**Kick-off: curtain pusher robot**

Tenants and people with limited reach want motorised curtains without changing the rail. We will make a battery robot that hangs on the curtain rod or track already there and pushes the curtain open and shut. It sells as a kit of two for a centre-opening curtain.

- **Volume:** 50,000 kits a year.
- **Work:** each robot moves a curtain of up to 10 kg. The rod carries the weight and the robot works against 10 N of drag. It crosses 2 m in 25 s or less, twice a day.
- **Must fit:** round rods of 8 to 40 mm, T or I tracks 7 to 26 mm wide, and U tracks with a 4 to 10 mm slot. The householder fits it with the rod left up.
- **Room:** at most 50 mm from the rod's centre to the front or back, and 100 mm along the rod. At most 350 g a robot.
- **Power:** 3.7 V lithium, which our charger approval covers, charged from USB-C at 5 V and 1 A. The drive is rated at 4 W at most. Six months between charges.
- **Place:** living rooms, IP20.
- **Control:** by phone over the home Wi-Fi, and by someone without a phone. A tug on the curtain starts it, and an obstacle stops it. Anything that needs constant power takes it from an ordinary USB-A charger.
- **Cost:** 35 euros a kit at the factory gate.
- **Our shop:** we mould household goods. Our presses take moulds with two side slides at most, and assembly is by hand at benches.

---

**1. Gripping the rod**

The robot must overcome 10 N of drag. I add 3 N, the rise by which it recognises an obstacle, so the drive and its grip must give 13 N.

A robot of about 0.31 kg that merely rests on a driven roller grips with 3 N × 0.6 = 1.8 N, so it has to clamp the rod. Two sprung hooks pull down from above and one driven roller presses up from below. A single hook would save parts, but nothing would resist tipping. On a 40 mm rod the curtain pushes 55 mm above the tread, which is 0.55 N·m. Hooks 50 mm apart take that as 11 N more on one and 11 N less on the other, which is under either spring's force. But 11 N is 37 mm of spring travel, and on this rod a slider meets its upper stop after 1.6 mm, so the robot leans by about 4°; how far it leans on thinner rods must be worked out.

**2. One spring for rods of 8 to 40 mm**

Each hook is an inverted V of 122° with two idle rollers, so any rod centres itself. From the thinnest to the thickest rod the hook rises 16 × (1 + 1/cos 29°) = 34.3 mm. The stops lie 38.7 mm apart. A clamp screw set by the user would lose its grip, or jam, at the step of a telescopic rod.

The spring has 0.7 mm wire, 6.5 mm outside diameter and 43 coils, 41 of them active. Its rate is 79,000 × 0.7⁴ / (8 × 5.8³ × 41) = 0.30 N/mm. It gives 15.5 N on the thinnest rod and 25.6 N on the thickest, taken as 25 N in the sums for single parts. Twice the rate would end near 36 N and load the arms for nothing.

On the thinnest rod two springs give 31 N. Less a tenth for slider friction and 2.5 N of hanging weight, 25 N reaches the tread. At a friction coefficient of 0.6 that grips with 15 N.

**3. The motor goes inside the roller**

A 35.2 mm gearmotor behind the 34 mm roller, with a 2.4 mm wall, would reach 17 + 35.2 + 2.4 = 54.6 mm from the rod's centre, over the 50 mm limit. So the 16 mm gearmotor lies inside the roller, with only the last 5 mm standing out behind.

- **Speed:** 12,000 rpm through 150:1 gives 80 rpm. On the 24 mm waist that is 100 mm/s.
- **Force:** the rated 0.2 N·m gives 16.7 N at the waist and 14.3 N on the 28 mm lands that carry a wide flat track. Both exceed 13 N.
- **Bearings:** the roller carries up to 51 N. A ball bearing at each end of the hub keeps this off the gearbox shaft. A fixed acetal cradle holds the motor by its flats.

A brushless motor with an encoder would be quieter. The 35 euros decide for a brushed one, with four magnets in the roller passing two Hall switches. These count travel and sense a tug.

**4. Energy sets the body's shape**

Two daily runs of 20 s at 1.3 A and 3.7 V take 0.053 Wh. A standby budget of 0.18 mA takes 0.016 Wh. Two 18650 cells in parallel hold 14.8 Wh, or about 210 days. One such cell lasts about 105 days, which is too short. A third adds about 45 g and takes the robot past 350 g.

The pack is 69 mm long. Laid along the rod with shell walls, it needs 74 mm, and the hanger mechanisms add 21.5 mm a side: 117 mm against 100. So it stands upright under the roller, with the board in front.

The module parts into front and rear shells. Window, button, lamp and charging port then lie in the mould's draw, and only the side walls' openings need slides: two, our limit.

**5. Arms and hooks**

The arm runs behind the rod like a C and clears a 40 mm rod by 1 mm. The spring pulls 39 mm away from its weakest section, 8.3 × 5 mm: 25 × 39 / (5 × 8.3² / 6) = 17 MPa, or about 29 MPa at the throat's 3 mm radius. ABS would creep under that, so arms and sliders are glass-filled nylon (PA6-GF30), whose own creep has yet to be worked out.

The curtain's push, 13 N at an obstacle, acts 57 mm above the top of the slider's tab. The rear screw sits 5 mm below that top, and the front one 3.5 mm below the nose that is cut back for thick rods: 13 × 57 / (5 + 3.5) = 87 N each if evenly shared. Metal inserts take the thread; their pull-out is to be tested.

The hook is an ABS carrier with a welded cap that traps the rollers' steel pins.

**6. Covers that come off by hand**

Each hanger's slider and spring live in a side cover. The user hangs both covers on the rod, sets the module between them and latches it. Pegs on the cover's inner plate carry the hanger's pull, so the sprung release tabs only keep the cover shut. A tongue in the plate props the slider 20 mm up while hangers are changed.

**7. Tracks**

Separate hangers replace the arms on the same tabs. The T hanger has a fixed and a sprung jaw with small wheels. The U hanger has a steel stem and a crossbar that rolls inside the track. Each has a neck under the track's middle, so one design serves right and left.

**8. Control**

A Wi-Fi radio kept awake in each robot would break the standby budget. A USB-A dongle does that work, and a coin-cell remote serves people without a phone. A child can swallow such a cell, so it sits in a holder on the remote's board, inside the case and behind the four screws that close it. In the robot a boost stage feeds the 10 V motor. A suppressor clamps its rail at 15 V when someone drags the curtain. The battery and motor leads stay inside the module, so no wire crosses a moving joint.

**Making it**

- **Moulded ABS:** shells, covers, plates, tabs, button, spring guides, hook carriers and caps, T hanger boxes and lids, dongle and remote cases. Deep walls are drafted, except the shells' flat outer sides, which the slides form; one piece of each weld carries a small ridge.
- **Moulded PA6-GF30:** arms, sliders, U hanger blocks, roller hub. The TPE tread is moulded over the hub.
- **Moulded acetal:** cradle, idle rollers, wheels, T hanger jaw.
- **Moulded polycarbonate:** window and lamp guide, in polished moulds.
- **Metal:** coiled springs, stamped U stems, headed wheel studs.
- **Foam battery pad:** die cut.
- **Boards:** FR4, routed and soldered.
- **Bought:** gearmotor, bearings, magnets, cells, coin-cell holder, connectors, switches, pins, bushes, inserts, screws.

**Assembly**

1. Fit magnets and bearings to the roller, then the gearmotor and cradle.
2. Lay window, button and lamp guide in the front shell and screw the board over them.
3. Seat the roller, plug in both leads, seat the padded battery and close with four screws.
4. Lay rollers and pins in each carrier, insert and pin the arm, weld the cap.
5. Screw the arm to its slider and lay it in the cover. Add the spring on its guide and the tabs, then screw on the plate.
6. Latch the covers to the module.

For service, the covers unlatch and four screws open the module.

**Check against the brief**

- **10 N drag:** the motor meets it. On tracks the hangers' own drag of about 2 N brings the obstacle limit to 15 N, above the rated 14.3 N but within the motor's short peak of 0.35 N·m. With the obstacle margin and about 1 N of drag in the hook rollers, grip needs a friction coefficient of 14 / 25 = 0.56 on an 8 mm rod, close to the 0.6 assumed; to be tested on polished and dusty rods.
- **2 m in 25 s:** met, 20 s at rated speed.
- **Rods of 8 to 40 mm, rod left up:** met by nominal size. The 20 mm prop clears rods up to 34 mm; a 40 mm rod needs 25.7 mm, held by hand against 25 N a side, so the prop must sit higher. The arm's mouth, from the front roller's end to the nose of the slider's tab, is 40.4 mm; moulding tolerances must stay within that 0.4 mm. With the nose merely rounded it would be 38.7 mm, and a 40 mm rod would have to spring it open by 1.3 mm, so the nose is cut back. Springs and stroke stay as they are, so thin rods lose no grip.
- **T and I tracks:** met by size up to 19 mm. From 19 to 22 mm the fixed posts turn the robot by up to about 2° on the track; to be tested. Above 22 mm the right hanger moves to its tab's rear hole, which makes room for 26 mm.
- **U tracks:** met by slot width, but the 20 mm crossbar needs a channel wider than that inside. We must ask the buyer for the narrowest, and shorten the bar to suit. The stem's eye is 3.8 mm across, like the crossbar, so both pass a 4 mm slot lengthwise and are then turned across it. An eye of 4.6 mm, with room for a sintered bush, could enter only at the track's end. The eye's 0.8 mm steel and the 1.5 mm pin leave the bush a wall of (3.8 − 1.6 − 1.5) / 2 = 0.35 mm, too thin for sintered bronze, so it is greased bronze tube; its drag and wear are to be tested.
- **50 mm from the rod's centre:** met, 43 mm.
- **100 mm along the rod:** met, 79 mm with hooks and 88 mm with T hangers.
- **350 g:** about 310 g estimated; to be weighed.
- **Six months:** seven calculated, before the cells' self-discharge, which must be added; to be tested.
- **3.7 V, 4 W, USB-C charging:** voltage and charging are met by the chosen parts. The motor takes 10 V × 0.4 A = 4 W, but the battery gives 3.7 V × 1.3 A = 4.8 W; which of them the limit means is a question for the buyer.
- **IP20:** met; the module's openings pass at most 4.4 mm, under the limit of 12.5 mm.
- **Phone, remote, tug and obstacle stop:** to be tested.
- **Two slides:** met; the shells need two for their side walls, the roller hub two for its groove.
- **50,000 kits:** served by moulding; hand assembly of 100,000 robots a year isn't timed yet.
- **35 euros:** not costed; parts and labour must be priced before release. The brushed motor, one tab for four places, one plate for both covers and handless track hangers serve it.

Open weak spots: there is no brake, so gear friction alone must hold the curtain; to be tested. The carrier's pin lugs bear about 6 MPa on the thickest rod, and their creep is to be tested. So is that of the track hangers, which also carry their load all the time. A break could drop the robot on someone, so the U hanger's block is moulded in PA6-GF30 like the arms. Hook carriers and caps and the T hanger's box and lid need the same, and this is missed: their small weld ridge suits ABS but not nylon, so a joint that holds a hanger's 25 N for years has to be worked out first. The model below still has these four in ABS, and its release waits for them.

design.py (build123d, millimetres) builds the pieces and their assembly, and ends with product, the parts list, where each made piece names the folder of its shop programs. Its other words: bodies: what moves as one, the first standing still; joins: how the copies of a body hold; joints: a tree, each at 0 in the pose drawn; stops: copies that meet at the end of a range; couples: gears, screws, belts and cables; springs: their two ends; cables: drawn only; order: each copy with the way it comes from, and how far; show: about six seconds of the product at work; stands: false if it is held, hung or bolted down; mounted: what a wall, door or bench holds; beside: lies by the product; limbs: a latch, tab or flap that bends as part of its piece; yearly: how many are made in a year; spec: the ratings, loads, sizes and flows of such a product; drives: what moves each axis; tools: tool points with their payload. Part 1 of 3:

FILE: design.py
"""Curtain pusher robot, the kit for a centre-opening curtain: two robots, their track hangers, a Wi-Fi dongle and a remote."""

import functools
import math

from build123d import *

# A robot's origin is the middle of its body: x along the rod, -y its front, z up.

DRAFT = 0.6
PLAY = 0.2  # a side, between mouldings that slide or pass
GRIP = 0.015  # a side, where a sprung or knurled part is drawn into its hole
CRUSH, CRUSH_D = 0.1, 1  # bite a side and width of the ribs that grip a smooth steel part
WELD_H, WELD_W, WELD_TIP = 0.25, 0.5, 0.2  # the ridge of an ultrasonic weld; the pieces stand as laid together, before it melts
FRONT, REAR = -1, 1
BOTH = (1, -1)

# Body: a pebble whose sections are superellipses; two seams part it into the module and its covers
BODY_W, BODY_D, BODY_H = 69, 54, 114
FULL, FULL_BROW, FULL_CHIN, FULL_BACK = 3.8, 5.2, 4.3, 14  # exponents: all over, and the module's top front, bottom and top rear
SEAM_X = 22.5
WALL = 2.4
LIP_H, LIP_INSET, REBATE_INSET = 1.5, 1.3, 1.1  # stepped seam of the shells
WINDOW_Z, WINDOW_D = 22.5, 10
BUTTON_Z, BUTTON_D = 5.5, 9
LAMP_Z, LAMP_D = -4, 2
PORT_Z, PORT_W, PORT_H = -34, 9.8, 4
FLANGE_Y = -24.3  # where window and lamp guide lie against the front wall
BUTTON_FLANGE_D, BUTTON_FLANGE_T, BUTTON_FLOAT = 11, 1, 0.3  # the float keeps the switch from being held down
SHELL_SCREWS = [(s * x, z) for x, z in ((15, 30), (11, -47.5)) for s in BOTH]
BOSS_DEPTHS = (14.2, 14.2, 10.2, 10.2)  # cored down to the front wall
BOSS_Y, BOSS_D, BOSS_PILOT, WELL_D, WELL_BORE, WELL_FLOOR = -10, 5, 1.75, 7.2, 4.7, 1.8
RIB_T, SADDLE_X, SADDLE_ZS = 1.1, 16.7, (-21, 21)  # battery saddles

# Drive: a waisted roller with the gear motor inside it
WHEEL_Z, WHEEL_R, WAIST_R, WHEEL_L, WHEEL_GAP, WHEEL_LAND, OPENING_W = 48, 14, 12, 34, 0.5, 3, 24.6
HUB_R, HUB_BORE, HUB_FLOOR = 10.6, 17.4, -13.6
TREAD_L, RIM_R, BED_R, BED_STEPS = 32, 13.7, 12.7, (-14.6, -12.6, 9.6, 12.6)  # the tread stands proud of the hub's rims, so that tracks of any width bear on it; its bed rises over magnets and tail bearing
HUB_RECESS_D, HUB_RECESS = 13.8, 1.8
MAGNETS, MAGNET_AT, MAGNET_D, MAGNET_T = 4, 9.6, 3, 1.5
NOSE_BEARING, NOSE_BEARING_Y = (6, 10, 3), -18.6  # MR106: bore, outside, width
TAIL_BEARING, TAIL_BEARING_Y = (17, 23, 4), 13  # 6703
GEARBOX_Y, GEARBOX_D, GEARBOX_L = -13.2, 16, 17
CAN_D, CAN_FLATS, CAN_L, TAG_X, TAG_DROP, TAG_L = 15, 12, 18.2, 2, 4, 1.6
SHAFT_D, SHAFT_FLATS, SHAFT_L = 4, 3, 5.4  # double-D
MOTOR_END = GEARBOX_Y + GEARBOX_L + CAN_L
HOOD_R, HOOD_END, HOOD_EDGE = 12.8, 26, 3
HOOD_FLOOR, MOTOR_STOP_Y = 24.2, MOTOR_END + PLAY  # the drive floats endwise between the shells
CRADLE_D, KEY_W, KEY_Y, MOTOR_STOP_X, LEAD_WAY = 20, 3, 19, 4.6, (6.5, 5)
GEAR_RATIO, MOTOR_RPM = 150, 12000  # 80 rpm at the roller, 100 mm/s on its waist

# Electrics
BOARD_Y, BOARD_T, BOARD_W, BOARD_FROM, BOARD_TO = -19.4, 1.6, 32, -44, 26.5  # front face and outline
TONGUE_W, TONGUE_TO = 22, 41  # carries the sockets and the Hall switches
BOARD_SCREWS = [(s * 12.5, z) for z in (14, -28) for s in BOTH]
SMALL_BOSS_D, SMALL_PILOT, SMALL_CLEAR = 4.4, 1.6, 2.2  # for 2 mm thread-forming screws
SWITCH_W, SWITCH_BODY, SWITCH_H, PLUNGER_D, SWITCH_TRAVEL = 6, 3.5, 4.3, 3.5, 0.25
USB_C_W, USB_C_H, USB_C_MOUTH, USB_C_L, USB_C_DEPTH = 8.9, 3.2, (8.34, 2.56), 6.8, 6.2  # USB Type-C receptacle
SOCKET_Z, BATTERY_SOCKET_X, MOTOR_SOCKET_X = 30, -5.5, 6
PH, XH = (2, 4.5, 6, 1.9), (2.5, 5.75, 7, 2.4)  # JST sockets: pitch, width, height, and length beyond the pitches
PLUG_OUT = 2
CELL_D, PACK_W, PACK_L, PACK_Z, PACK_HEAD = 18.6, 37, 69, -43.2, 4  # two sleeved 18650 cells
PAD_W, PAD_L, PAD_T, PAD_CORNER, PAD_SQUEEZE = 30, 50, 3, 2, 0.9

# Side covers
COVER_X = SEAM_X + PLAY
COVER_WALL = 1.8
NOTCH_Y, NOTCH_Z, NOTCH_CORNER = -4.2, 41.3, 1
GROOVE_CENTRE, GROOVE_RADII, GROOVE_W, GROOVE_DEPTH, GROOVE_END_X = 72, (68.5, 66.5, 64.5), 0.7, 0.4, 24.8
PLATE_T, CUP_D, CUP_BORE, CUP_DEPTH, CUP_FLOOR = 1.5, 6.4, 4.2, 2, 1.3
PLATE_X = COVER_X + PLATE_T
PLATE_SCREWS = [(s * 15, z) for z in (13.6, -27) for s in BOTH]
PEG_ZS, PEG_W, PEG_H, PEG_L = (8, -32), 10, 2.4, 3  # carry the hanger's pull into the module
HOLD_AT, CATCH_W, CATCH_L, CATCH_SLIT, CATCH_PUSH = 20, 6, 16, 1, 1.3  # a tongue of the plate props the slider this far out while hangers are changed

# Release tabs
TAB_H, TAB_X, TAB_CORNER = 15.6, 28.5, 1.3
TAB_RIBS, TAB_RIB_W, TAB_RIB_H = ((24.3, 12), (25.8, 8), (27.3, 4)), 0.9, 0.5
TAB_BACK, TAB_TRAVEL, WING_T, WING_H = 14, 2, 2, 20
TAB_GUIDE_L, TAB_REST_L, TAB_REST_Z, TAB_CORE, TAB_CORE_Z = 10, 14, 4, (3, 3.6), 4.7
BARB_H, BARB_Y, BARB_NOSE, BARB_X, BARB_LAND, BARB_LEAD = 4, 19.4, 1.4, 19.8, 0.4, 30
BARB_TIP_X = BARB_X - BARB_LAND - (BARB_NOSE + PLAY) / math.tan(math.radians(BARB_LEAD))
TAB_SPRING_X, TAB_SPRING_D, TAB_SPRING_WIRE, TAB_SPRING_COILS, TAB_SPRING_FREE, TAB_SPRING_SEAT = 25.9, 3, 0.35, 13, 16, 21.5  # 3.7 to 5 N

# Hooks. On a leg, s runs outward from the bend and t upward from the foot of the band.
HOOK_X, HOOK_W, VEE, LEG, BEND_R = 25, 29, 29, 22.5, 5
BAND_H, CAP_H, CAP_W, BELLY_H, BELLY_W = 12, 7.8, 26.4, 2, 21
BAND_RIM_R, BAND_FOOT_R, BELLY_R = 0.5, 1.2, 2
HOOK_WALL, CAP_SEAT, CAP_LEDGE = 1.8, 11, 1  # 170 of weld seam carry a hanger's 25 N at 0.3 MPa
ROLLER_D, ROLLER_L, ROLLER_S, ROLLER_T, FLUTES, FLUTE_D = 14, 18, 10.8, 2, 32, 0.6
ROLLER_BOSS_D, ROLLER_BOSS, ROLLER_RIM = 5, 1.5, 1.7
AXLE_D, AXLE_L, AXLE_S = 2.5, 28, -2.2
SPINE_W, SPINE_T, APEX_Y, POST_Y, POST_T = 8, 3.1, 2.1, 25.5, 1.8  # pin cradles and the cap's posts
KNUCKLE_S, KNUCKLE_T, KNUCKLE_D, KNUCKLE_PIN_D = 38.6, 4.3, 5.6, 2
KNUCKLE_W = 12  # over both lugs of the clevis
TONGUE_Y, TONGUE_T, TONGUE_SEAT = 28.5, 5, 1.5  # tip, thickness and underside of the arm inside the hook
CHEEK_FOOT, LAP_FOOT, LAP_R = -4.5, -0.5, 1  # a cheek on the arm's inner face and a half lap in its outer face centre the tongue in the hook
THROAT_S, THROAT_R = 38.2, 3  # where the arm turns in under the hook
SEAT_T = ROLLER_T - AXLE_D / 2

# Rods of 8 to 40 set the hangers' stroke; the hooks stand as on a rod of 16
ROD_D, ROD_THIN, ROD_THICK = 16, 8, 40
OVERTRAVEL = (2.8, 1.6)  # below and above, more than all play, so that the springs bear on the rod and never on a stop
ROD_Z = WHEEL_Z + WAIST_R + ROD_D / 2
SLANT = math.cos(math.radians(VEE))
HOOK_Z = ROD_Z + (ROD_D / 2 + ROLLER_D / 2 - ROLLER_T - BEND_R) / SLANT  # centre of the bend
STROKE_DOWN, STROKE_UP = (round((d - ROD_D) / 2 * (1 + 1 / SLANT) + more, 1) for d, more in ((ROD_THIN, -OVERTRAVEL[0]), (ROD_THICK, OVERTRAVEL[1])))

# Arms and sliders. A slider's tab passes behind the horn, with its front hole under the middle of rod or track.
# All hangers lap its outer face; the screws go in from the cover's open side. The lap stays under the thickest rod.
# The spring stands in front of the slider, where its room reaches up past the lap.
ARM_T, LUG_T, TAB_T = 6, 3.5, 3
ARM_X, CHEEK_X = HOOK_X - LUG_T / 2, HOOK_X - TONGUE_T / 2
BAR_W, BAR_GROOVE_W, BAR_WEB, FOOT_Z, FOOT_H, FOOT_BEVEL = 6.6, 1.7, 2, -31.8, 4, 0.8
LUG_PITCH = 7.5
LUG_W, LUG_NOSE_R = LUG_PITCH + BAR_W, 3  # flush with the bar in front, and rounded there; rod_way cuts it back further, to let a thick rod in
LUG_FOOT, LUG_H, LUG_EDGE, LUG_PLAY, LUG_ROOT = 24.5, 8, 3, 0.1, 0.6  # the holes stand low, so that the lap's top bears far from them
LUG_Y, LUG_Z = LUG_PITCH / 2, LUG_FOOT + LUG_EDGE
LUG_HOLES = [(LUG_Y + s * LUG_PITCH / 2, LUG_Z) for s in BOTH]
ARM_BACK = (((9.5, LUG_FOOT), 2), ((12.9, 29.4), 3), ((22.3, 31.5), 8), ((29.5, 45.5), 20), ((43, 58), 8), ((43, 68.5), 6))  # corners and their radii
ARM_THROAT = (((23, 50.5), 20), ((18, 39.5), 5), ((3, LUG_FOOT + LUG_H), 10), ((LUG_Y - LUG_W / 2, LUG_FOOT + LUG_H), LUG_NOSE_R))
ARM_POCKETS, ARM_POCKET_W, ARM_POCKET_DEPTH = ((21.6, 39), (26.2, 48), (39, 60)), 3, 3.3
INSERT_D, INSERT_L, SINK_D, HANGER_SCREW_L = 3, 3, 4.6, 6  # M2 inserts and countersunk screws
SLIDER_FROM, SLIDER_TO = PLATE_X + PLAY, ARM_X + ARM_T
LAP_X = SLIDER_TO - LUG_T
SHOULDER_H = 2.2  # the shoulder carries the tab's whole width; under the curtain's push, the tab leans on the module's wall on any rod
SPRING_X, SPRING_Y, SPRING_D, SPRING_WIRE, SPRING_COILS, SPRING_FREE = 27.15, 6.8, 6.5, 0.7, 43, 126.5  # 15 N on the thinnest rod, 18 as drawn, 25 on the thickest
GUIDE_Y, LEDGE_Z, LEDGE_T = 10.8, 39, 1.6
FIN_X, FIN_Z, FIN_L = 28, 5, 10  # a rib that runs in the bar's groove, and keeps the slider upright against the spring
PILOT_D, PILOT_SET, PILOT_COLLAR_D, PILOT_HEAD_W, PILOT_HEAD = 2.6, 0.8, 4.4, 5.2, 1  # a spring's guide rod; it is set inward, to leave the foot a web
BACKBONE_Y, BACKBONE_Z, BACKBONE_L, SPRING_REST_L = 2.2, -2, 72, 63  # ribs of the cover behind the slider and its spring
PLATE_TOP = 17.6
STAY_Z = LUG_FOOT - LUG_PLAY - SHOULDER_H + STROKE_DOWN - PLAY  # plate and rear guide end under the slider's shoulder at its lowest
SPRING_Z, FOOT_STOP = FOOT_Z + FOOT_H, FOOT_Z + STROKE_DOWN
SPRING_L = LEDGE_Z - PILOT_HEAD - SPRING_Z
TAB_SPRING_L = TAB_SPRING_SEAT - GUIDE_Y - RIB_T / 2

# A track hanger hangs outside the cover, on a neck that passes behind the horn, stands on the slider's shoulder and takes one screw.
# The neck lies under the middle of the track, so one hanger serves right and left. On a track it stands 3 or more over the cover's edge.
NECK_W, NECK_L = 7.2, 7

# T-track hanger: x along it, y up, z toward its lid
T_L, T_H, T_CORNER, T_LID_H = 56, 14, 1.5, 10.5
T_D, T_WALL, T_LID_T, T_LEDGE = 9, 1.7, 1.3, 0.4
T_LUG_W, T_LUG_H = 15, 4.8
T_LUG_T, T_INSERT_Y = 2, 6  # tracks over 22 wide push the fixed jaws aside; the right hanger then takes its tab's rear hole
T_POST_W, T_POST_D, T_POST_X, T_GAP_X, T_ARM_H, T_AXLE_Y = 3.6, 5, 9.6, 5.6, 4.4, 23.5
T_WHEEL_D, T_WHEEL_T, T_WHEEL_RIM, T_WHEEL_GAP = 8.2, 2.2, 0.8, 4.6
T_ARM_X = T_WHEEL_GAP / 2 + T_WHEEL_T + 0.1
T_SLOT_Y, T_SLOT_H, T_THUMB_Y, T_THUMB_W, T_THUMB_H, T_THUMB_D = 6, 3, 0.7, 2.3, 7.6, 2.3
T_TRAVEL, T_CARRIAGE_L = 15.5, 22  # 19 to 35 between the posts: T tracks of 7 to 26
T_SPRING_Z, T_SPRING_D, T_SPRING_WIRE, T_SPRING_COILS, T_SPRING_FREE = 4.1, 4, 0.4, 20, 46
T_SEAT_L, T_SEAT_T = 2.8, 0.9  # two ribs on the end wall hold the spring's end in line with the jaw's channel
T_JAW_X = T_GAP_X - T_POST_X - T_POST_W  # outer face of the sliding post
T_SPRING_X = T_WALL - T_L / 2 + 0.1
T_SPRING_L = T_JAW_X + T_CARRIAGE_L - T_WALL - T_SPRING_X
STUD_D, STUD_L, STUD_HEAD_D, STUD_HEAD_H = 1.6, 6.5, 3, 0.7

# U-track hanger: x across the track, y up, z toward its face; the stem passes slots of 4 and more
U_W, U_H, U_CORNER, U_EDGE = 17.8, 13.5, 2.5, 1
U_D, U_INSERT_Y = 4.4, 5
STEM_W, STEM_T, EYE_Y, EYE_R, EYE_TURN = 3.7, 0.8, 20.7, 1.1, 285  # the eye is no thicker than the crossbar, so that both pass the slot lengthwise
STEM_Z, STEM_FOOT_Y, STEM_HOLE_D, STEM_HOLE_Y = 2, 6.5, 1.5, 9
KINK, KINK_R = 50, 0.8  # brings the eye over the middle of the stem
EYE_Z = STEM_Z + STEM_T / 2
KINK_RUN = ((EYE_R + KINK_R + STEM_T) * math.cos(math.radians(KINK)) - KINK_R - STEM_T / 2) / math.sin(math.radians(KINK))
KINK_Y = EYE_Y - (EYE_R + KINK_R + STEM_T) * math.sin(math.radians(KINK)) - KINK_RUN * math.cos(math.radians(KINK))
U_BAR_D, U_BAR_L = 3.8, 20
U_PIN_D, U_PIN_L, U_BUSH_PLAY = 1.5, 16, 0.03  # the pin runs in a greased bush: two hangers drag 2 N
U_ROLLER_L = (U_BAR_L - STEM_W) / 2 - PLAY

# Dongle: x toward its cap, z toward its button
DONGLE_L, DONGLE_W, DONGLE_EDGE = 80, 26, 2.5
DONGLE_H, DONGLE_WALL = 9.6, 1.4
CAP_SEAM_X, CAP_HORN_X, CAP_HORN_Y, CAP_GAP = 21, 16.5, 8, 0.2
KEY_AT, KEY_D, KEY_NECK_W, KEY_L, KEY_SLOT = (2, 7.5), 4, 1.6, 5.5, 0.6
KEY_PIP, KEY_PATCH = (KEY_AT[0] - 1, KEY_AT[1]), (10.8, 5.8)  # the switch lies under the tongue's tip, and the wall is thinned round it
USB_A_W, USB_A_H, USB_A_L, USB_A_FROM, USB_A_LEGS = 12, 4.5, 15, 18.5, (3.5, 1, -1, -3.5)  # USB Type-A plug: poles 1 to 4
USB_A_LUGS, USB_A_LUG_HOLE = [(15.8, s * 5.7) for s in BOTH], 1.3  # its shell is soldered through the board
CAP_FLOOR_X, CAP_BITE = USB_A_FROM + USB_A_L + 3, 0.03
DONGLE_BOARD, DONGLE_BOARD_Z, DONGLE_PEGS = (-30, 18.4, 21), 2.5, ((-5, -7.5), (12, -7.5), (12, 7.5))
DONGLE_REST, DONGLE_POST_D, DONGLE_PEG_D, CAP_CORE_Y, CAP_CORE_W, CAP_RIB_Y = (-26, 8), 4, 1.5, 9.3, 3.4, 3
THIN_BOARD_T, CLICK_H, PIP_D, PIP_GAP, KEY_T = 1, 2, 1.6, 0.1, 1  # boards, Alps SKRK switches (1 N, 0.2 of travel) and bending keys of dongle and remote

# Remote: x along it, z toward its keys
REMOTE_L, REMOTE_W, REMOTE_CORNER, REMOTE_EDGE = 120, 41, 5, 1
REMOTE_H, REMOTE_SEAM, REMOTE_WALL = 10.5, 7, 1.5
SLITS, SLIT_X, SLIT_PITCH, SLIT_L, SLIT_W = 5, -37.3, 12.6, 32.6, 0.8
REMOTE_LIP_T, REMOTE_LIP_H = 1.1, 0.9
KEY_SPAN = REMOTE_W - 2 * REMOTE_WALL  # the key bars are thinned from rim to rim, and the lip leaves their ends free to turn: 8 N/mm, 3.4 N to the click
REMOTE_KEYS = [(SLIT_X + (k + 0.5) * SLIT_PITCH, 0) for k in range(SLITS - 1)]
REMOTE_SCREWS = [(s * 52, t * 12) for s in BOTH for t in BOTH]
REMOTE_BOARD, REMOTE_BOARD_Z = (112, 34), 3.2
COIN_X, COIN_D, COIN_H, COIN_FLOOR = 33, 20, 3.2, 0.6  # CR2032 in its holder, beside the keys

HANG_Z, PAIR_PITCH, TRAVEL = BODY_H / 2, 127, 50
ROD_WALL = 0.8  # the rod is the user's
OVER_HOOKS = 2 * HOOK_X + HOOK_W
ROD_FROM, ROD_TO = -PAIR_PITCH - TRAVEL - OVER_HOOKS / 2, TRAVEL + OVER_HOOKS / 2
KIT_TURN, KIT_AHEAD, KIT_COLUMNS = 37.5, 170, (104, 184)
DONGLE_SPOT, REMOTE_SPOT = (-50, DONGLE_W / 2, 130), (143, REMOTE_W / 2, 130)
U_SPOTS = [(x - s * 20, 44) for x in KIT_COLUMNS for s in BOTH]
T_SPOTS = [(x, y) for y in (126, 82) for x in KIT_COLUMNS]


def spread(length):
    """How much a drafted feature widens over that length."""
    return 2 * length * math.tan(math.radians(DRAFT))


def post(tip, way, d, length):
    """A drafted boss or core pin: d across at its tip, and wider along way."""
    return Solid.make_cone(d / 2, (d + spread(length)) / 2, length, Plane(tip, z_dir=way))


def rib(tip, way, size, length):
    """A drafted rib or pocket: size at its tip (the other two axes, in the order x, y, z), and wider along way."""
    root = Plane(Vector(tip) + Vector(way) * length, x_dir=(0, 1, 0) if way[0] else (1, 0, 0), z_dir=-Vector(way))
    return Solid.extrude_taper(Face.make_rect(*(side + spread(length) for side in size), root), root.z_dir * length, DRAFT)


def block(xs, ys, zs):
    return Solid.make_box(*(abs(b - a) for a, b in (xs, ys, zs)), Plane((min(xs), min(ys), min(zs))))


def tube(outer, bore, length):
    with BuildPart() as part:
        with BuildSketch():
            Circle(outer / 2)
            Circle(bore / 2, mode=Mode.SUBTRACT)
        extrude(amount=length)
    return part.part


def weld_ridge(width):
    """The section of a weld's ridge: its root lies on y = 0, and it points down."""
    with BuildSketch() as section:
        Polygon((-width / 2, 0), (-WELD_TIP / 2, -WELD_H), (WELD_TIP / 2, -WELD_H), (width / 2, 0), align=None)
    return section.sketch


def oval(plane, wide, high, powers=(FULL,) * 4, lean=0, start=180, count=48):
    """A superellipse of these half axes, with an exponent for each quadrant; lean narrows it along the plane's x, for draft."""
    points = []
    for k in range(count):
        angle = (start + 360 * k / count) % 360
        n, c, s = powers[int(angle // 90)], math.cos(math.radians(angle)), math.sin(math.radians(angle))
        r = (abs(c) ** n + abs(s) ** n) ** (-1 / n)
        points.append(plane.from_local_coords((wide * r * c, (high - lean * wide * r * c) * r * s)))
    return Face(Wire([Edge.make_spline(points, periodic=True, parameters=list(range(count + 1)))]))


def girth(along, half):
    """The size of the pebble's section at that distance from its middle, as a share of the largest."""
    return (1 - abs(along / half) ** FULL) ** (1 / FULL)


@functools.cache
def module_skin(side, inset=0):
    """The module from seam to seam, drafted for the shell on that side."""
    sections = []
    for k in range(-4, 5):
        x = SEAM_X * k / 4
        share = girth(x, BODY_W / 2 - inset)
        brow, chin = (n - (n - FULL) * (k / 4) ** 2 for n in (FULL_BROW, FULL_CHIN))
        sections.append(oval(Plane.YZ.offset(x), (BODY_D / 2 - inset) * share, (BODY_H / 2 - inset) * share,
                             (FULL_BACK, brow, chin, chin), side * spread(0.5), 90 + 90 * side, 64))
    return Solid.make_loft([section.outer_wire() for section in sections])


@functools.cache
def cover_skin(inset=0):
    """The pebble that the covers and release tabs are cut from."""
    sections = []
    for k in range(-9, 10):
        c, s = math.cos(math.radians(7.5 * k)), math.sin(math.radians(7.5 * k))
        r = (c ** FULL + abs(s) ** FULL) ** (-1 / FULL)
        sections.append(oval(Plane.XY.offset((BODY_H / 2 - inset) * r * s), (BODY_W / 2 - inset) * r * c, (BODY_D / 2 - inset) * r * c))
    return Solid.make_loft([section.outer_wire() for section in sections])


def seam_outline(inset):
    """The module's section on the shells' parting."""
    with BuildSketch(Plane.XZ) as outline:
        add(oval(Plane.XY, BODY_W / 2 - inset, BODY_H / 2 - inset))
        Rectangle(2 * (SEAM_X - inset), 2 * BODY_H, mode=Mode.INTERSECT)
    return outline.sketch


def shell_room(side, wall):
    with BuildPart() as room:
        add(module_skin(side, wall))
        add(rib((0, side * BODY_D / 2, 0), (0, -side, 0), (2 * (SEAM_X - wall) - spread(BODY_D / 2), 2 * BODY_H), BODY_D / 2 + 2 * LIP_H), mode=Mode.INTERSECT)
    return room.part


def wheel_opening(side):
    end, length = side * (WHEEL_L / 2 + WHEEL_GAP), WHEEL_L / 2 + 3 * LIP_H
    with BuildPart() as opening:
        add(post((0, end, WHEEL_Z), (0, -side, 0), 2 * (WHEEL_R + WHEEL_GAP), length))
        add(rib((0, end, WHEEL_Z + WHEEL_R / 2), (0, -side, 0), (OPENING_W, WHEEL_R), length))
    return opening.part


def side_openings(side, out):
    """Slots in one side wall for the cover's pegs and for the barb of its release tab."""
    xs = (out * (SEAM_X - WALL - 0.6), out * (SEAM_X + 1))
    pegs = [block(xs, (-PEG_W / 2 - PLAY, PEG_W / 2 + PLAY), (z - PEG_H / 2 - PLAY, z + PEG_H / 2 + PLAY)) for z in PEG_ZS]
    return [*pegs, block(xs, (side * (TAB_BACK - TAB_TRAVEL - PLAY), side * (BARB_Y + PLAY)), (-BARB_H / 2 - PLAY, BARB_H / 2 + PLAY))]


def cells(play=0):
    return [Solid.make_cylinder(CELL_D / 2 + play, PACK_L, Plane((s * (PACK_W - CELL_D) / 2, 0, PACK_Z))) for s in BOTH]


def make_front_shell():
    bore, outside, width = NOSE_BEARING
    forward, back = (0, -1, 0), (0, 1, 0)
    with BuildPart() as inside:
        add([rib((s * (SADDLE_X + SEAM_X - 1.6) / 2, -2, z), forward, (SEAM_X - 1.6 - SADDLE_X, RIB_T), BODY_D / 2) for s in BOTH for z in SADDLE_ZS])
        add(cells(0.05), mode=Mode.SUBTRACT)
        add([post((x, BOSS_Y, z), forward, BOSS_D, BODY_D / 2) for x, z in SHELL_SCREWS])
        add([post((x, BOARD_Y, z), forward, SMALL_BOSS_D, BODY_D / 3) for x, z in BOARD_SCREWS])
        add(module_skin(FRONT, WALL / 2), mode=Mode.INTERSECT)
    with BuildPart() as seat:
        with BuildSketch(Plane.XY.offset(WHEEL_Z)):
            mouth, r = NOSE_BEARING_Y + width, outside / 2 + PLAY / 4  # the ring that stands still slips in
            Polygon((r + 0.3, mouth), (r, mouth - 0.3), (r, NOSE_BEARING_Y), (r - 0.6, NOSE_BEARING_Y), (r - 0.8, -BODY_D / 2), (r + 1.5, -BODY_D / 2), (r + 1.3, mouth), align=None)
        revolve(axis=Axis((0, 0, WHEEL_Z), back))
        add(module_skin(FRONT, WALL / 2), mode=Mode.INTERSECT)
    with BuildPart() as shell:
        add(module_skin(FRONT))
        split(bisect_by=Plane.XZ, keep=Keep.TOP)
        extrude(seam_outline(LIP_INSET), amount=LIP_H, dir=back)
        add(shell_room(FRONT, WALL), mode=Mode.SUBTRACT)
        add([wheel_opening(FRONT), *side_openings(FRONT, 1), *side_openings(FRONT, -1)], mode=Mode.SUBTRACT)
        add([inside.part, seat.part])
        with Locations(Plane((0, NOSE_BEARING_Y + width, WHEEL_Z), z_dir=back)):
            Hole(r, depth=width)
            Hole(r - 0.6, depth=width + 0.4)
        add([post((x, BOSS_Y - deep, z), back, BOSS_PILOT - spread(deep) / 2, deep + 1) for (x, z), deep in zip(SHELL_SCREWS, BOSS_DEPTHS)], mode=Mode.SUBTRACT)
        add([post((x, BOARD_Y - 5.3, z), back, SMALL_PILOT - spread(2.5), 5.5) for x, z in BOARD_SCREWS], mode=Mode.SUBTRACT)
        with BuildSketch(Plane.XZ.offset(-BOARD_Y)):
            for z, d in ((WINDOW_Z, WINDOW_D + PLAY), (BUTTON_Z, BUTTON_D + 2 * PLAY), (LAMP_Z, LAMP_D + PLAY)):
                with Locations((0, z)):
                    Circle(d / 2)
            with Locations((0, PORT_Z)):
                SlotOverall(PORT_W, PORT_H)
        extrude(amount=BODY_D / 4, mode=Mode.SUBTRACT)
        add(post((0, BOARD_Y - SWITCH_H - BUTTON_FLANGE_T - BUTTON_FLOAT, BUTTON_Z), back, BUTTON_FLANGE_D + 3 * PLAY, WALL), mode=Mode.SUBTRACT)
    return shell.part


def hood(inset=0):
    """The hump behind the drive roller, which holds the motor's tail."""
    length = HOOD_END - inset - WHEEL_L / 2 - WHEEL_GAP
    with BuildPart() as hump:
        add(post((0, HOOD_END - inset, WHEEL_Z), (0, -1, 0), 2 * (HOOD_R - inset) - spread(length), length))
        fillet(hump.edges().sort_by(Axis.Y)[-1], HOOD_EDGE - inset)
    return hump.part


def screw_wells():
    return [post((x, BOSS_Y + WELL_FLOOR, z), (0, 1, 0), WELL_BORE, BODY_D) for x, z in SHELL_SCREWS]


def make_rear_shell():
    forward, back = (0, -1, 0), (0, 1, 0)
    mouth, pad_y = WHEEL_L / 2 + WHEEL_GAP, CELL_D / 2 + PAD_T - PAD_SQUEEZE
    with BuildPart() as inside:
        add([rib((0, 2, z), back, (2 * SEAM_X - 3.2, RIB_T), BODY_D / 2) for z in SADDLE_ZS])
        add(rib((0, pad_y, 0), forward, (PACK_W + 3 * PLAY, BODY_H), pad_y), mode=Mode.SUBTRACT)
        add([post((x, BOSS_Y, z), back, WELL_D, BODY_D) for x, z in SHELL_SCREWS])
        add([rib((x + math.copysign(4, x), 2, z), back, (4, RIB_T), BODY_D / 2) for x, z in SHELL_SCREWS[:2]])
        add([rib((x, 2, z - 6), back, (RIB_T, 8), BODY_D / 2) for x, z in SHELL_SCREWS[2:]])
        add(module_skin(REAR, WALL / 2), mode=Mode.INTERSECT)
    with BuildPart() as socket:
        add(post((0, mouth, WHEEL_Z), back, 2 * HOOD_R - 1.2, BODY_D / 3))
        add(module_skin(REAR, WALL / 2), mode=Mode.INTERSECT)
    with BuildPart() as room:
        add(shell_room(REAR, WALL))
        add(socket.part, mode=Mode.SUBTRACT)
    with BuildPart() as shell:
        add(module_skin(REAR))
        split(bisect_by=Plane.XZ, keep=Keep.BOTTOM)
        add(hood())
        add(room.part, mode=Mode.SUBTRACT)
        extrude(seam_outline(REBATE_INSET), amount=LIP_H + PLAY, dir=back, mode=Mode.SUBTRACT)
        add([wheel_opening(REAR), *side_openings(REAR, 1), *side_openings(REAR, -1)], mode=Mode.SUBTRACT)
        add(inside.part)
        add(screw_wells(), mode=Mode.SUBTRACT)
        with Locations(*[Plane((x, BOSS_Y, z), z_dir=forward) for x, z in SHELL_SCREWS]):
            Hole(1.25, depth=2 * WELL_FLOOR)
        deep = HOOD_FLOOR - mouth + 0.1
        add(post((0, HOOD_FLOOR, WHEEL_Z), forward, CRADLE_D, deep), mode=Mode.SUBTRACT)
        add(rib((0, MOTOR_STOP_Y, WHEEL_Z), forward, (2 * HOOD_R + 0.6, KEY_W + PLAY), MOTOR_STOP_Y - mouth + 0.1), mode=Mode.SUBTRACT)
        add(rib((0, HOOD_FLOOR, WHEEL_Z - HOOD_R + 1), forward, LEAD_WAY, deep), mode=Mode.SUBTRACT)  # way for the motor's leads
        add([rib((s * MOTOR_STOP_X, MOTOR_STOP_Y, WHEEL_Z), back, (RIB_T, CAN_D + 4), HOOD_FLOOR - MOTOR_STOP_Y + 0.2) for s in BOTH])
    return shell.part


def make_sensor_window():
    face = BODY_D / 2 - 0.1 + BOARD_Y
    seat = BOARD_Y - FLANGE_Y
    with BuildPart() as window:
        with BuildSketch(Plane.XZ):
            Polygon((0, face), (WINDOW_D / 2, face), (WINDOW_D / 2, seat), (6.3, seat), (6.3, seat - 1.2), (5.45, seat - 1.2),
                    (5.4, 0), (4.1, 0), (4, seat - 1.2), (3.6, face - 1.6), (0, face - 1.6), align=None)
        revolve()
    return window.part


def make_lamp_guide():
    seat = BOARD_Y - FLANGE_Y
    with BuildPart() as guide:
        add(post((0, 0, 0), (0, 0, 1), 6, seat))
        add(post((0, 0, seat - 1.6), (0, 0, -1), 3.7, seat), mode=Mode.SUBTRACT)
        with BuildSketch(Plane.XY.offset(seat)):
            Circle(LAMP_D / 2)
        extrude(amount=BODY_D / 2 + FLANGE_Y)
    return guide.part


def make_button():
    """Its back lies on the switch's plunger."""
    with BuildPart() as button:
        Cylinder(BUTTON_D / 2, BODY_D / 2 + BOARD_Y - SWITCH_H, align=(Align.CENTER, Align.CENTER, Align.MIN))
        fillet(button.edges().sort_by(Axis.Z)[-1], 0.4)
        Cylinder(BUTTON_FLANGE_D / 2, BUTTON_FLANGE_T, align=(Align.CENTER, Align.CENTER, Align.MIN))
        add(tube(BUTTON_D - 2.6, 2.6, 1.7), mode=Mode.SUBTRACT)
    return button.part


def roller_outline():
    """The whole drive roller, about z, which points to the robot's rear."""
    with BuildPart() as roller:
        with BuildSketch(Plane.XZ):
            with BuildLine():
                end, edge = WHEEL_L / 2, TREAD_L / 2
                rim = [(WHEEL_R, end - WHEEL_LAND), (WHEEL_R, edge - 0.5), (RIM_R, edge), (RIM_R, end), (0, end)]
                rims = Polyline(*rim, *[(r, -z) for r, z in rim[::-1]])
                ThreePointArc(rims @ 1, (WAIST_R, 0), rims @ 0)
            make_face()
        revolve()
    return roller.part


def tread_bed():
    """The groove of the hub that the tread fills; two keys lock it against turning."""
    with BuildPart() as bed:
        with BuildSketch(Plane.XZ):
            Polygon((WHEEL_R + 1, -TREAD_L / 2), (WHEEL_R + 1, TREAD_L / 2), (BED_R, TREAD_L / 2), *list(zip((BED_R, HUB_R, HUB_R, BED_R), BED_STEPS))[::-1], (BED_R, -TREAD_L / 2), align=None)
        revolve()
        Box(2 * HUB_R + 1, 2.4, WHEEL_L, mode=Mode.SUBTRACT)
    return bed.part


def shaft_section(play=0):
    with BuildSketch() as section:
        Circle(SHAFT_D / 2 + play)
        Rectangle(2 * SHAFT_D, SHAFT_FLATS + 2 * play, mode=Mode.INTERSECT)
    return section.sketch


def crush_rib(root, way, length):
    """A round rib that runs from its root along way, and tapers to a lead-in."""
    with BuildPart(Plane(root, z_dir=way)) as ridge:
        Cylinder(CRUSH_D / 2, length, align=(Align.CENTER, Align.CENTER, Align.MIN))
        chamfer(ridge.edges().sort_by(Axis(root, way))[-1], 0.3 * CRUSH_D)
    return ridge.part


def make_roller_hub():
    """Crush ribs grip the two bearing rings that turn with it."""
    front, seat = -WHEEL_L / 2, TAIL_BEARING[1] / 2 + CRUSH
    with BuildPart() as hub:
        add(roller_outline())
        add(tread_bed(), mode=Mode.SUBTRACT)
        with BuildSketch(Plane.XZ):
            Polygon((0, HUB_FLOOR), (HUB_BORE / 2, HUB_FLOOR), ((HUB_BORE + spread(TAIL_BEARING_Y - HUB_FLOOR)) / 2, TAIL_BEARING_Y - 1), (seat - 0.8, TAIL_BEARING_Y - 0.5),
                    (seat - 0.8, TAIL_BEARING_Y), (seat, TAIL_BEARING_Y), (seat, -front - 0.4), (seat + 0.4, -front), (0, -front), align=None)
            Polygon((0, front), (HUB_RECESS_D / 2, front), (HUB_RECESS_D / 2 - 0.1, front + HUB_RECESS), (0, front + HUB_RECESS), align=None)
        revolve(mode=Mode.SUBTRACT)
        with BuildSketch(Plane.XZ):
            journal, shoulder = NOSE_BEARING[0] / 2 - CRUSH / 2, NOSE_BEARING_Y + NOSE_BEARING[2]
            Polygon((0, NOSE_BEARING_Y), (journal - 0.2, NOSE_BEARING_Y), (journal, NOSE_BEARING_Y + 0.3), (journal, shoulder), (journal + 0.7, shoulder),
                    (journal + 0.7, HUB_FLOOR), (0, HUB_FLOOR), align=None)
        revolve()
        with PolarLocations(TAIL_BEARING[1] / 2 - CRUSH + CRUSH_D / 2, 12, start_angle=15):
            add(crush_rib((0, 0, TAIL_BEARING_Y), (0, 0, 1), TAIL_BEARING[2] - 0.4))
        with PolarLocations(NOSE_BEARING[0] / 2 + CRUSH - CRUSH_D / 2, 6, start_angle=30):
            add(crush_rib((0, 0, shoulder), (0, 0, -1), NOSE_BEARING[2] - 0.3))
        extrude(shaft_section(PLAY / 4), amount=-WHEEL_L, mode=Mode.SUBTRACT)
        with Locations((0, 0, front)), PolarLocations(MAGNET_AT, MAGNETS):
            Cylinder(MAGNET_D / 2 + PLAY / 2, 2 * MAGNET_T, mode=Mode.SUBTRACT)
    return hub.part


def make_roller_tread():
    with BuildPart() as tread:
        add(roller_outline())
        add(tread_bed(), mode=Mode.INTERSECT)
    return tread.part


def can_section(play=0):
    with BuildSketch() as section:
        Circle(CAN_D / 2 + play)
        Rectangle(CAN_FLATS + 2 * play, 2 * CAN_D, mode=Mode.INTERSECT)
    return section.sketch


def make_motor_cradle():
    """Takes the motor's reaction by its flats and is keyed in the hood; the tail bearing's standing ring slips onto it."""
    journal, shoulder = TAIL_BEARING[0] / 2 - PLAY / 3, TAIL_BEARING_Y + TAIL_BEARING[2]
    with BuildPart() as cradle:
        with BuildSketch(Plane.XZ):
            Polygon((0, TAIL_BEARING_Y), (journal - 0.1, TAIL_BEARING_Y), (journal, TAIL_BEARING_Y + 0.3), (journal, shoulder), (journal + 0.9, shoulder), (journal + 0.9, shoulder + 0.6),
                    (CRADLE_D / 2 - 0.15, shoulder + 0.6), (CRADLE_D / 2 - 0.1, MOTOR_END), (0, MOTOR_END), align=None)
        revolve()
        add(block((0.6 - HOOD_R, HOOD_R - 0.6), (-KEY_W / 2, KEY_W / 2), (KEY_Y, MOTOR_END)))
        extrude(Plane.XY.offset(MOTOR_END) * can_section(0.15), amount=TAIL_BEARING_Y - MOTOR_END, taper=DRAFT, mode=Mode.SUBTRACT)
    return cradle.part


def make_gearbox():
    with BuildPart() as gearbox:
        with BuildSketch(Plane.XY.offset(GEARBOX_Y)):
            Circle(GEARBOX_D / 2)
        extrude(amount=GEARBOX_L)
        chamfer(gearbox.edges().filter_by(GeomType.CIRCLE), 0.4)
        with Locations((0, 0, GEARBOX_Y)):
            Hole(SHAFT_D / 2 + 0.03, depth=4)
    return gearbox.part


def make_motor():
    with BuildPart() as motor:
        extrude(Plane.XY.offset(MOTOR_END) * can_section(), amount=-CAN_L)
        with Locations(*[(s * TAG_X, TAG_DROP, MOTOR_END + TAG_L / 2) for s in BOTH]):
            Box(0.4, 1.5, TAG_L)
        with Locations((0, 0, MOTOR_END)):
            Cylinder(2, TAG_L)
    return motor.part


def make_output_shaft():
    with BuildPart() as shaft:
        with BuildSketch(Plane.XY.offset(GEARBOX_Y - SHAFT_L)):
            Circle(SHAFT_D / 2)
        extrude(amount=SHAFT_L + 3.95)
        add([block((-SHAFT_D, SHAFT_D), (s * SHAFT_FLATS / 2, s * SHAFT_D), (GEARBOX_Y - SHAFT_L, HUB_FLOOR)) for s in BOTH], mode=Mode.SUBTRACT)
    return shaft.part


def make_bearing_ring(bearing, outer):
    bore, outside, width = bearing
    parting = bore + 0.35 * (outside - bore)
    return tube(outside, parting + 0.1, width) if outer else tube(parting, bore, width)


def make_main_board():
    """Its x is the robot's, its y the robot's z, and its parts side faces the front."""
    with BuildPart() as board:
        with BuildSketch() as outline:
            with Locations((0, BOARD_FROM)):
                Rectangle(BOARD_W, BOARD_TO - BOARD_FROM, align=(Align.CENTER, Align.MIN))
                Rectangle(TONGUE_W, TONGUE_TO - BOARD_FROM, align=(Align.CENTER, Align.MIN))
            fillet(outline.vertices(), 1)
            with Locations(*BOARD_SCREWS):
                Circle(SMALL_CLEAR / 2, mode=Mode.SUBTRACT)
        extrude(amount=BOARD_T)
    return board.part


def make_switch():
    with BuildPart() as switch:
        Box(SWITCH_W, SWITCH_W, SWITCH_BODY, align=(Align.CENTER, Align.CENTER, Align.MIN))
        with Locations((0, 0, SWITCH_BODY)):
            Hole(PLUNGER_D / 2 + 0.05, depth=2 + SWITCH_TRAVEL)
        with GridLocations(SWITCH_W + 1.4, 4.5, 2, 2):
            Box(1.6, 0.7, 0.3, align=(Align.CENTER, Align.CENTER, Align.MIN))
    return switch.part


def make_plunger():
    with BuildPart() as plunger:
        with BuildSketch(Plane.XY.offset(SWITCH_H)):
            Circle(PLUNGER_D / 2)
        extrude(amount=SWITCH_BODY - 2 - SWITCH_H)
    return plunger.part


def make_usb_socket():
    with BuildPart() as socket:
        with BuildSketch():
            SlotOverall(USB_C_W, USB_C_H)
        extrude(amount=USB_C_L)
        with BuildSketch(Plane.XY.offset(USB_C_L)):
            SlotOverall(*USB_C_MOUTH)
            Rectangle(6.7, 0.7, mode=Mode.SUBTRACT)
        extrude(amount=-USB_C_DEPTH, mode=Mode.SUBTRACT)
    return socket.part


def make_socket(poles, series):
    pitch, width, height, ends = series
    with BuildPart() as socket:
        Box(poles * pitch + ends, width, height, align=(Align.CENTER, Align.CENTER, Align.MIN))
        add(make_plug(poles, series, -GRIP), mode=Mode.SUBTRACT)
    return socket.part


def make_plug(poles, series, grip=0):
    pitch, width, height, _ = series
    half = poles * pitch / 2 + grip
    with BuildPart() as plug:
        add(block((-half - 0.45, half + 0.45), (0.5 - width / 2, width / 2 - 0.5), (1.2, height + PLUG_OUT)))
        add(block((-half - 0.9, half + 0.9), (-width / 2, width / 2), (height + 1, height + PLUG_OUT)))
        add(block((-0.6, 0.6), (0, width / 2), (2.5, height + 1)))  # key
    return plug.part


def make_battery():
    with BuildPart() as pack:
        with BuildSketch():
            with GridLocations(PACK_W - CELL_D, 0, 2, 1):
                Circle(CELL_D / 2)
            Rectangle(PACK_W - CELL_D, 0.7 * CELL_D)
        extrude(amount=PACK_L - PACK_HEAD)
        with BuildSketch(Plane.XY.offset(PACK_L - PACK_HEAD)):  # protection board and thermistor under the sleeve
            SlotOverall(PACK_W - 1, CELL_D - 1)
        extrude(amount=PACK_HEAD)
    return pack.part


def make_battery_pad():
    with BuildPart() as pad:
        with BuildSketch():
            RectangleRounded(PAD_W, PAD_L, PAD_CORNER)
        extrude(amount=PAD_T)
    return pad.part


def cover_notch():
    """All behind the horn and above the cover's cut-down edge."""
    with BuildPart() as notch:
        with BuildSketch(Plane.YZ.offset(SEAM_X - 1)):
            with Locations((NOTCH_Y, NOTCH_Z)):
                RectangleRounded(40, 40, NOTCH_CORNER, align=(Align.MIN, Align.MIN))
        extrude(amount=16, taper=-DRAFT)
    return notch.part


def arm_slot():
    return rib((SLIDER_TO + PLAY, 20 - BAR_W / 2 - PLAY, PLATE_TOP + 14.1), (-1, 0, 0), (40, 28), 8)


def spring_ways(sides=BOTH):
    """The room that a hanger spring takes over the whole stroke; the plate has it on both sides, to serve either cover."""
    low = SPRING_Z + STROKE_DOWN - 0.1
    return [Solid.make_cylinder(SPRING_D / 2 + PLAY - 0.05, LEDGE_Z - 0.1 - low, Plane((SPRING_X, s * SPRING_Y, low))) for s in sides]


def foot_way():
    """The room for the slider's foot on its lower stop, where the cover's wall curves in."""
    edge = SLIDER_TO + PLAY
    with BuildPart() as room:
        with BuildSketch(Plane.XZ):
            Polygon((PLATE_X, FOOT_STOP), (edge - FOOT_BEVEL - 0.1, FOOT_STOP), (edge, FOOT_STOP + FOOT_BEVEL + 0.1), (edge, BACKBONE_Z - BACKBONE_L / 2 - 0.5),
                    (PLATE_X, BACKBONE_Z - BACKBONE_L / 2 - 0.5), align=None)
        extrude(amount=GUIDE_Y - RIB_T / 2 - 0.1, both=True)
    return room.part


def tab_outline(play, side):
    """A release tab or its window, seen from the front, running through the cover's wall on that side."""
    edge = TAB_X + play
    with BuildPart() as window:
        with BuildSketch(Plane.XZ.offset(-side * (BARB_Y - 1))) as outline:
            Polygon((SEAM_X - 1, -TAB_H / 2 - play - 0.1), (edge, -TAB_H / 2 - play), (edge, TAB_H / 2 + play), (SEAM_X - 1, TAB_H / 2 + play + 0.1), align=None)
            fillet(outline.vertices().group_by(Axis.X)[-1], TAB_CORNER + play)
        extrude(amount=-side * 12)
    return window.part

@functools.cache
def make_right_cover():
    out, reach, tips = (1, 0, 0), 12, PLATE_X + 0.1
    low, gate = FOOT_STOP - LEDGE_T, TAB_H / 2 + PLAY + 0.1 + RIB_T / 2
    with BuildPart() as inside:
        for s, top in ((FRONT, LEDGE_Z + LEDGE_T), (REAR, STAY_Z)):  # the foot's guides; each ends in a ledge beside the bar, and the front one seats the spring
            add(rib((tips, s * GUIDE_Y, (low + top) / 2), out, (RIB_T, top - low), reach))
            add(rib((tips, s * (BAR_W / 2 + PLAY + GUIDE_Y) / 2, top - LEDGE_T / 2), out, (GUIDE_Y - BAR_W / 2 - PLAY, LEDGE_T), reach))
        add(rib((tips, 0, low + LEDGE_T / 2), out, (2 * GUIDE_Y, LEDGE_T), reach))  # the slider's lower stop
        add(rib((FIN_X, 0, FIN_Z), out, (RIB_T, FIN_L), reach))
        add(rib((SLIDER_TO + 2 * PLAY, 0, FIN_Z + FIN_L / 2 - RIB_T), out, (2 * BACKBONE_Y, RIB_T), reach))  # braces the fin
        add(rib((SPRING_X + SPRING_D / 2 + PLAY, FRONT * SPRING_Y, 0), out, (RIB_T, SPRING_REST_L), reach))
        add([rib((SLIDER_TO + PLAY, s * BACKBONE_Y, BACKBONE_Z), out, (RIB_T, BACKBONE_L), reach) for s in BOTH])
        for s in BOTH:
            for t in BOTH:  # guides and both stops of the release tabs
                add(rib((tips, s * (TAB_BACK + WING_T + TAB_GUIDE_L / 2), t * gate), out, (TAB_GUIDE_L, RIB_T), reach))
                add(rib((TAB_X + PLAY, s * (GUIDE_Y + TAB_REST_L / 2), t * TAB_REST_Z), out, (TAB_REST_L, RIB_T), reach))
            add(rib((tips, s * (GUIDE_Y + TAB_BACK - TAB_TRAVEL) / 2, TAB_H / 2 - 0.4), out, (TAB_BACK - TAB_TRAVEL - GUIDE_Y, RIB_T), reach))
        add([post((COVER_X + CUP_DEPTH + CUP_FLOOR, y, z), out, SMALL_BOSS_D, reach) for y, z in PLATE_SCREWS])
        add(rib((COVER_X, NOTCH_Y - 0.5, NOTCH_Z + 11), out, (2.2, 20), reach))  # the horn's back wall
    with BuildPart() as room:
        add(cover_skin(COVER_WALL))
        add(inside.part, mode=Mode.SUBTRACT)
    with BuildPart() as grooves:
        with BuildSketch(Plane.YZ.offset(GROOVE_END_X)):
            with Locations((GROOVE_CENTRE, 0), (-GROOVE_CENTRE, 0)):
                for radius in GROOVE_RADII:
                    Circle(radius + GROOVE_W / 2)
                    Circle(radius - GROOVE_W / 2, mode=Mode.SUBTRACT)
            Rectangle(BODY_D + 4, BODY_H, mode=Mode.INTERSECT)
        extrude(amount=reach)
        add(cover_skin(GROOVE_DEPTH), mode=Mode.SUBTRACT)
    with BuildPart() as cover:
        add(cover_skin())
        split(bisect_by=Plane.YZ.offset(COVER_X))
        add(grooves.part, mode=Mode.SUBTRACT)
        add(room.part, mode=Mode.SUBTRACT)
        add([cover_notch(), arm_slot(), *[tab_outline(PLAY, side) for side in BOTH]], mode=Mode.SUBTRACT)
        add([foot_way(), *spring_ways([FRONT])], mode=Mode.SUBTRACT)
        add([post((COVER_X + 8.6, y, z), (-1, 0, 0), SMALL_PILOT - spread(2.5), 6) for y, z in PLATE_SCREWS], mode=Mode.SUBTRACT)
    return cover.part


def make_left_cover():
    with BuildPart() as cover:
        add(make_right_cover().mirror(Plane.YZ))
    return cover.part


def make_inner_plate():
    """With the cover off and the hanger drawn up, a thumb presses the tongue in under the slider's foot; the spring's load keeps it there until the hanger is lifted again."""
    share = girth(PLATE_X, BODY_W / 2 - COVER_WALL)
    mouth = LUG_Y + LUG_W / 2 + PLAY
    with BuildPart() as plate:
        with BuildSketch(Plane.YZ.offset(COVER_X)) as outline:
            add(oval(Plane.XY, (BODY_D / 2 - COVER_WALL) * share - PLAY, (BODY_H / 2 - COVER_WALL) * share - PLAY))
            with Locations((0, PLATE_TOP)):
                Rectangle(BODY_D, BODY_H, align=(Align.CENTER, Align.MIN), mode=Mode.SUBTRACT)
            with GridLocations(2 * (TAB_BACK - TAB_TRAVEL - PLAY) + 20, 0, 2, 1):
                RectangleRounded(20, TAB_H + 3 * PLAY, 0.3, mode=Mode.SUBTRACT)
            with Locations((0, STAY_Z)):
                Rectangle(2 * mouth, BODY_H, align=(Align.CENTER, Align.MIN), mode=Mode.SUBTRACT)
            fillet([outline.vertices().sort_by_distance((s * mouth, PLATE_TOP))[0] for s in BOTH], PLATE_SCREWS[0][0] - mouth)
            with Locations((0, FOOT_Z + HOLD_AT - CATCH_L)):
                Rectangle(CATCH_W + 2 * CATCH_SLIT, CATCH_L + CATCH_SLIT, align=(Align.CENTER, Align.MIN), mode=Mode.SUBTRACT)
                Rectangle(CATCH_W, CATCH_L, align=(Align.CENTER, Align.MIN))
        extrude(amount=PLATE_T)
        add(spring_ways(), mode=Mode.SUBTRACT)
        with BuildSketch(Plane.YZ.offset(COVER_X)):
            with Locations(*[(0, z) for z in PEG_ZS]):
                Rectangle(PEG_W, PEG_H)
        extrude(amount=-PEG_L, taper=DRAFT)
        chamfer(plate.edges().group_by(Axis.X)[0], 0.5)
        with BuildSketch(Plane.YZ.offset(PLATE_X)):
            with Locations(*PLATE_SCREWS):
                Circle(CUP_D / 2 + 0.1)
        extrude(amount=CUP_DEPTH + CUP_FLOOR - PLATE_T, taper=3)
        with Locations(*[Plane((COVER_X, y, z), z_dir=(-1, 0, 0)) for y, z in PLATE_SCREWS]):
            CounterBoreHole(SMALL_CLEAR / 2, CUP_BORE / 2, CUP_DEPTH, depth=2 * CUP_DEPTH)
    return plate.part


def tab_pockets():
    """The spring's bore and the cores beside it."""
    return [post((TAB_SPRING_X, -TAB_SPRING_SEAT, 0), (0, 1, 0), TAB_SPRING_D + PLAY, 10),
            *[rib((TAB_SPRING_X - 0.2, -TAB_SPRING_SEAT, s * TAB_CORE_Z), (0, 1, 0), TAB_CORE, 10) for s in BOTH]]


def make_release_tab():
    """The right cover's front tab; turned over, it serves in all four places."""
    inner, back = COVER_X + PLAY, Plane.XZ.offset(TAB_BACK)
    with BuildPart() as grip:
        with BuildSketch(Plane.XZ.offset(TAB_SPRING_SEAT + 0.5)):
            for x, length in TAB_RIBS:
                with Locations((x, 0)):
                    SlotOverall(length, TAB_RIB_W, rotation=90)
        extrude(amount=6)
        add(cover_skin(-TAB_RIB_H), mode=Mode.INTERSECT)
    with BuildPart() as tab:
        with BuildSketch(back) as outline:
            with Locations((inner, 0)):
                Rectangle(TAB_X - inner + 0.05, TAB_H + 0.1, align=(Align.MIN, Align.CENTER))
            fillet(outline.vertices().group_by(Axis.X)[-1], TAB_CORNER)
        extrude(amount=14, taper=DRAFT)
        add(cover_skin(), mode=Mode.INTERSECT)
        add(grip.part)
        add(block((SLIDER_FROM, SPRING_X), (-TAB_BACK, -TAB_BACK - WING_T), (-WING_H / 2, WING_H / 2)))
        with BuildSketch(back):
            with Locations((BARB_TIP_X, 0)):
                Rectangle(inner + 1 - BARB_TIP_X, BARB_H, align=(Align.MIN, Align.CENTER))
        extrude(amount=BARB_Y + BARB_NOSE - TAB_BACK, taper=DRAFT)
        with BuildSketch():
            Polygon((BARB_X, -BARB_Y), (BARB_X, -BARB_Y - 2), (inner + 0.05, -BARB_Y - 2), (inner + 0.05, -BARB_Y), align=None)
            Polygon((BARB_TIP_X, PLAY - BARB_Y), (BARB_TIP_X, -BARB_Y - BARB_NOSE), (BARB_X - BARB_LAND, -BARB_Y - BARB_NOSE), align=None)  # lead-in
        extrude(amount=BARB_H / 2, both=True, mode=Mode.SUBTRACT)
        add(tab_pockets(), mode=Mode.SUBTRACT)
    return tab.part


def fork_slots():
    """The guide rod passes through the slider's foot in a slot that is open toward the plate; the rear one is only a core."""
    return [rib((SPRING_X - PILOT_SET + PILOT_D / 2 + 0.15, s * SPRING_Y, FOOT_Z + FOOT_H / 2), (-1, 0, 0), (PILOT_D + PLAY, FOOT_H + 1), ARM_T) for s in BOTH]


@functools.cache
def make_right_slider():
    neck, foot_w, parting = LUG_FOOT - LUG_PLAY, 2 * (GUIDE_Y - RIB_T / 2 - PLAY - 0.1), Plane.YZ.offset(LAP_X)
    with BuildPart() as slider:
        with BuildSketch(parting) as stem:
            with Locations((0, FOOT_Z)):
                Rectangle(BAR_W, neck - FOOT_Z, align=(Align.CENTER, Align.MIN))
                Rectangle(foot_w, FOOT_H, align=(Align.CENTER, Align.MIN))
            with Locations((LUG_Y, neck)):
                Rectangle(LUG_W, SHOULDER_H, align=(Align.CENTER, Align.MAX))
        extrude(amount=LUG_T, taper=DRAFT)
        extrude(stem.sketch, amount=SLIDER_FROM - LAP_X)
        chamfer(slider.edges().filter_by(Axis.Y).group_by(Axis.X)[-1].sort_by(Axis.Z)[0], FOOT_BEVEL)
        with BuildSketch(parting) as tab:
            with Locations((LUG_Y, neck - SHOULDER_H)):
                Rectangle(LUG_W, SHOULDER_H + LUG_PLAY + LUG_H, align=(Align.CENTER, Align.MIN))
            for corner, radius in zip(tab.vertices().group_by(Axis.Y)[-1].sort_by(Axis.X), (LUG_NOSE_R, 1)):
                fillet(tab.vertices().sort_by_distance(corner)[0], radius)
        extrude(amount=-TAB_T)
        with BuildSketch(Plane.XZ.offset(-LUG_Y)):  # blends the tab into the shoulder
            with Locations((LAP_X, neck - LUG_PLAY)):
                Rectangle(LUG_ROOT, LUG_ROOT + LUG_PLAY, align=(Align.MIN, Align.MIN))
            with Locations((LAP_X + LUG_ROOT, neck + LUG_ROOT)):
                Circle(LUG_ROOT + 0.01, mode=Mode.SUBTRACT)
        extrude(amount=LUG_W / 2 - LUG_PLAY, both=True)
        with BuildSketch(Plane.YZ.offset(SLIDER_TO)):
            with Locations((0, (SPRING_Z + neck - SHOULDER_H) / 2)):
                SlotOverall(neck - SHOULDER_H - SPRING_Z, BAR_GROOVE_W, rotation=90)
        extrude(amount=SLIDER_FROM + BAR_WEB - SLIDER_TO, taper=2, mode=Mode.SUBTRACT)
        add([*fork_slots(), rod_way()], mode=Mode.SUBTRACT)
        with Locations(*[Plane((LAP_X - TAB_T, y, z), z_dir=(-1, 0, 0)) for y, z in LUG_HOLES]):
            CounterSinkHole(SMALL_CLEAR / 2, SINK_D / 2, depth=ARM_T, counter_sink_angle=90)
    return slider.part


def make_left_slider():
    with BuildPart() as slider:
        add(make_right_slider().mirror(Plane.YZ))
    return slider.part


def make_spring_guide():
    """Keeps its spring straight while that is pressed to length and swung in under the ledge. Its head's top lies on z = 0; its collar is the slider's upper stop."""
    down = (Align.CENTER, Align.CENTER, Align.MAX)
    with BuildPart() as guide:
        with BuildSketch():  # the head lies against the cover's front guide, and can't turn
            RectangleRounded(PILOT_HEAD_W, 2 * (SPRING_Y - BAR_W / 2 - PLAY), 0.4)
        extrude(amount=-PILOT_HEAD)
        Cylinder(PILOT_COLLAR_D / 2, LEDGE_Z - SPRING_Z - STROKE_UP, align=down)
        with Locations((-PILOT_SET, 0)):
            Cylinder(PILOT_D / 2, LEDGE_Z - FOOT_STOP - PLAY, align=down)
        chamfer(guide.edges().sort_by(Axis.Z)[0], 0.6)
    return guide.part


def on_leg(s, t, rise=0):
    """y and z of a point of a hook's rear leg, from the centre of its bend."""
    turn = math.radians(VEE)
    return s * math.cos(turn) + (t + BEND_R) * math.sin(turn), rise - s * math.sin(turn) + (t + BEND_R) * math.cos(turn)


def roof(t, width=2 * HOOK_W):
    """All that lies under both legs of a hook at the level t."""
    y, z = on_leg(60, t)
    with BuildPart() as under:
        with BuildSketch(Plane.YZ):
            Polygon((0, (t + BEND_R) / SLANT), (-y, z), (-y, -60), (y, -60), (y, z), align=None)
        extrude(amount=width / 2, both=True)
    return under.part


def vee(half):
    """Sweeps a half section (x across, y = t) over the bend and down both legs, and turns it round their ends."""
    crown = Plane.XZ * half.face().moved(Pos(0, BEND_R))
    start = crown.rotate(Axis.X, -VEE)
    along, up = Vector(0, 1, 0).rotate(Axis.X, -VEE), Vector(0, 0, 1).rotate(Axis.X, -VEE)
    with BuildPart() as hook:
        revolve(start, Axis.X, VEE)
        extrude(start, amount=LEG, dir=along)
        revolve(start.translate(along * LEG), Axis(along * LEG, up), 90)
        mirror(about=Plane.YZ)
        mirror(about=Plane.XZ)
    return hook.part
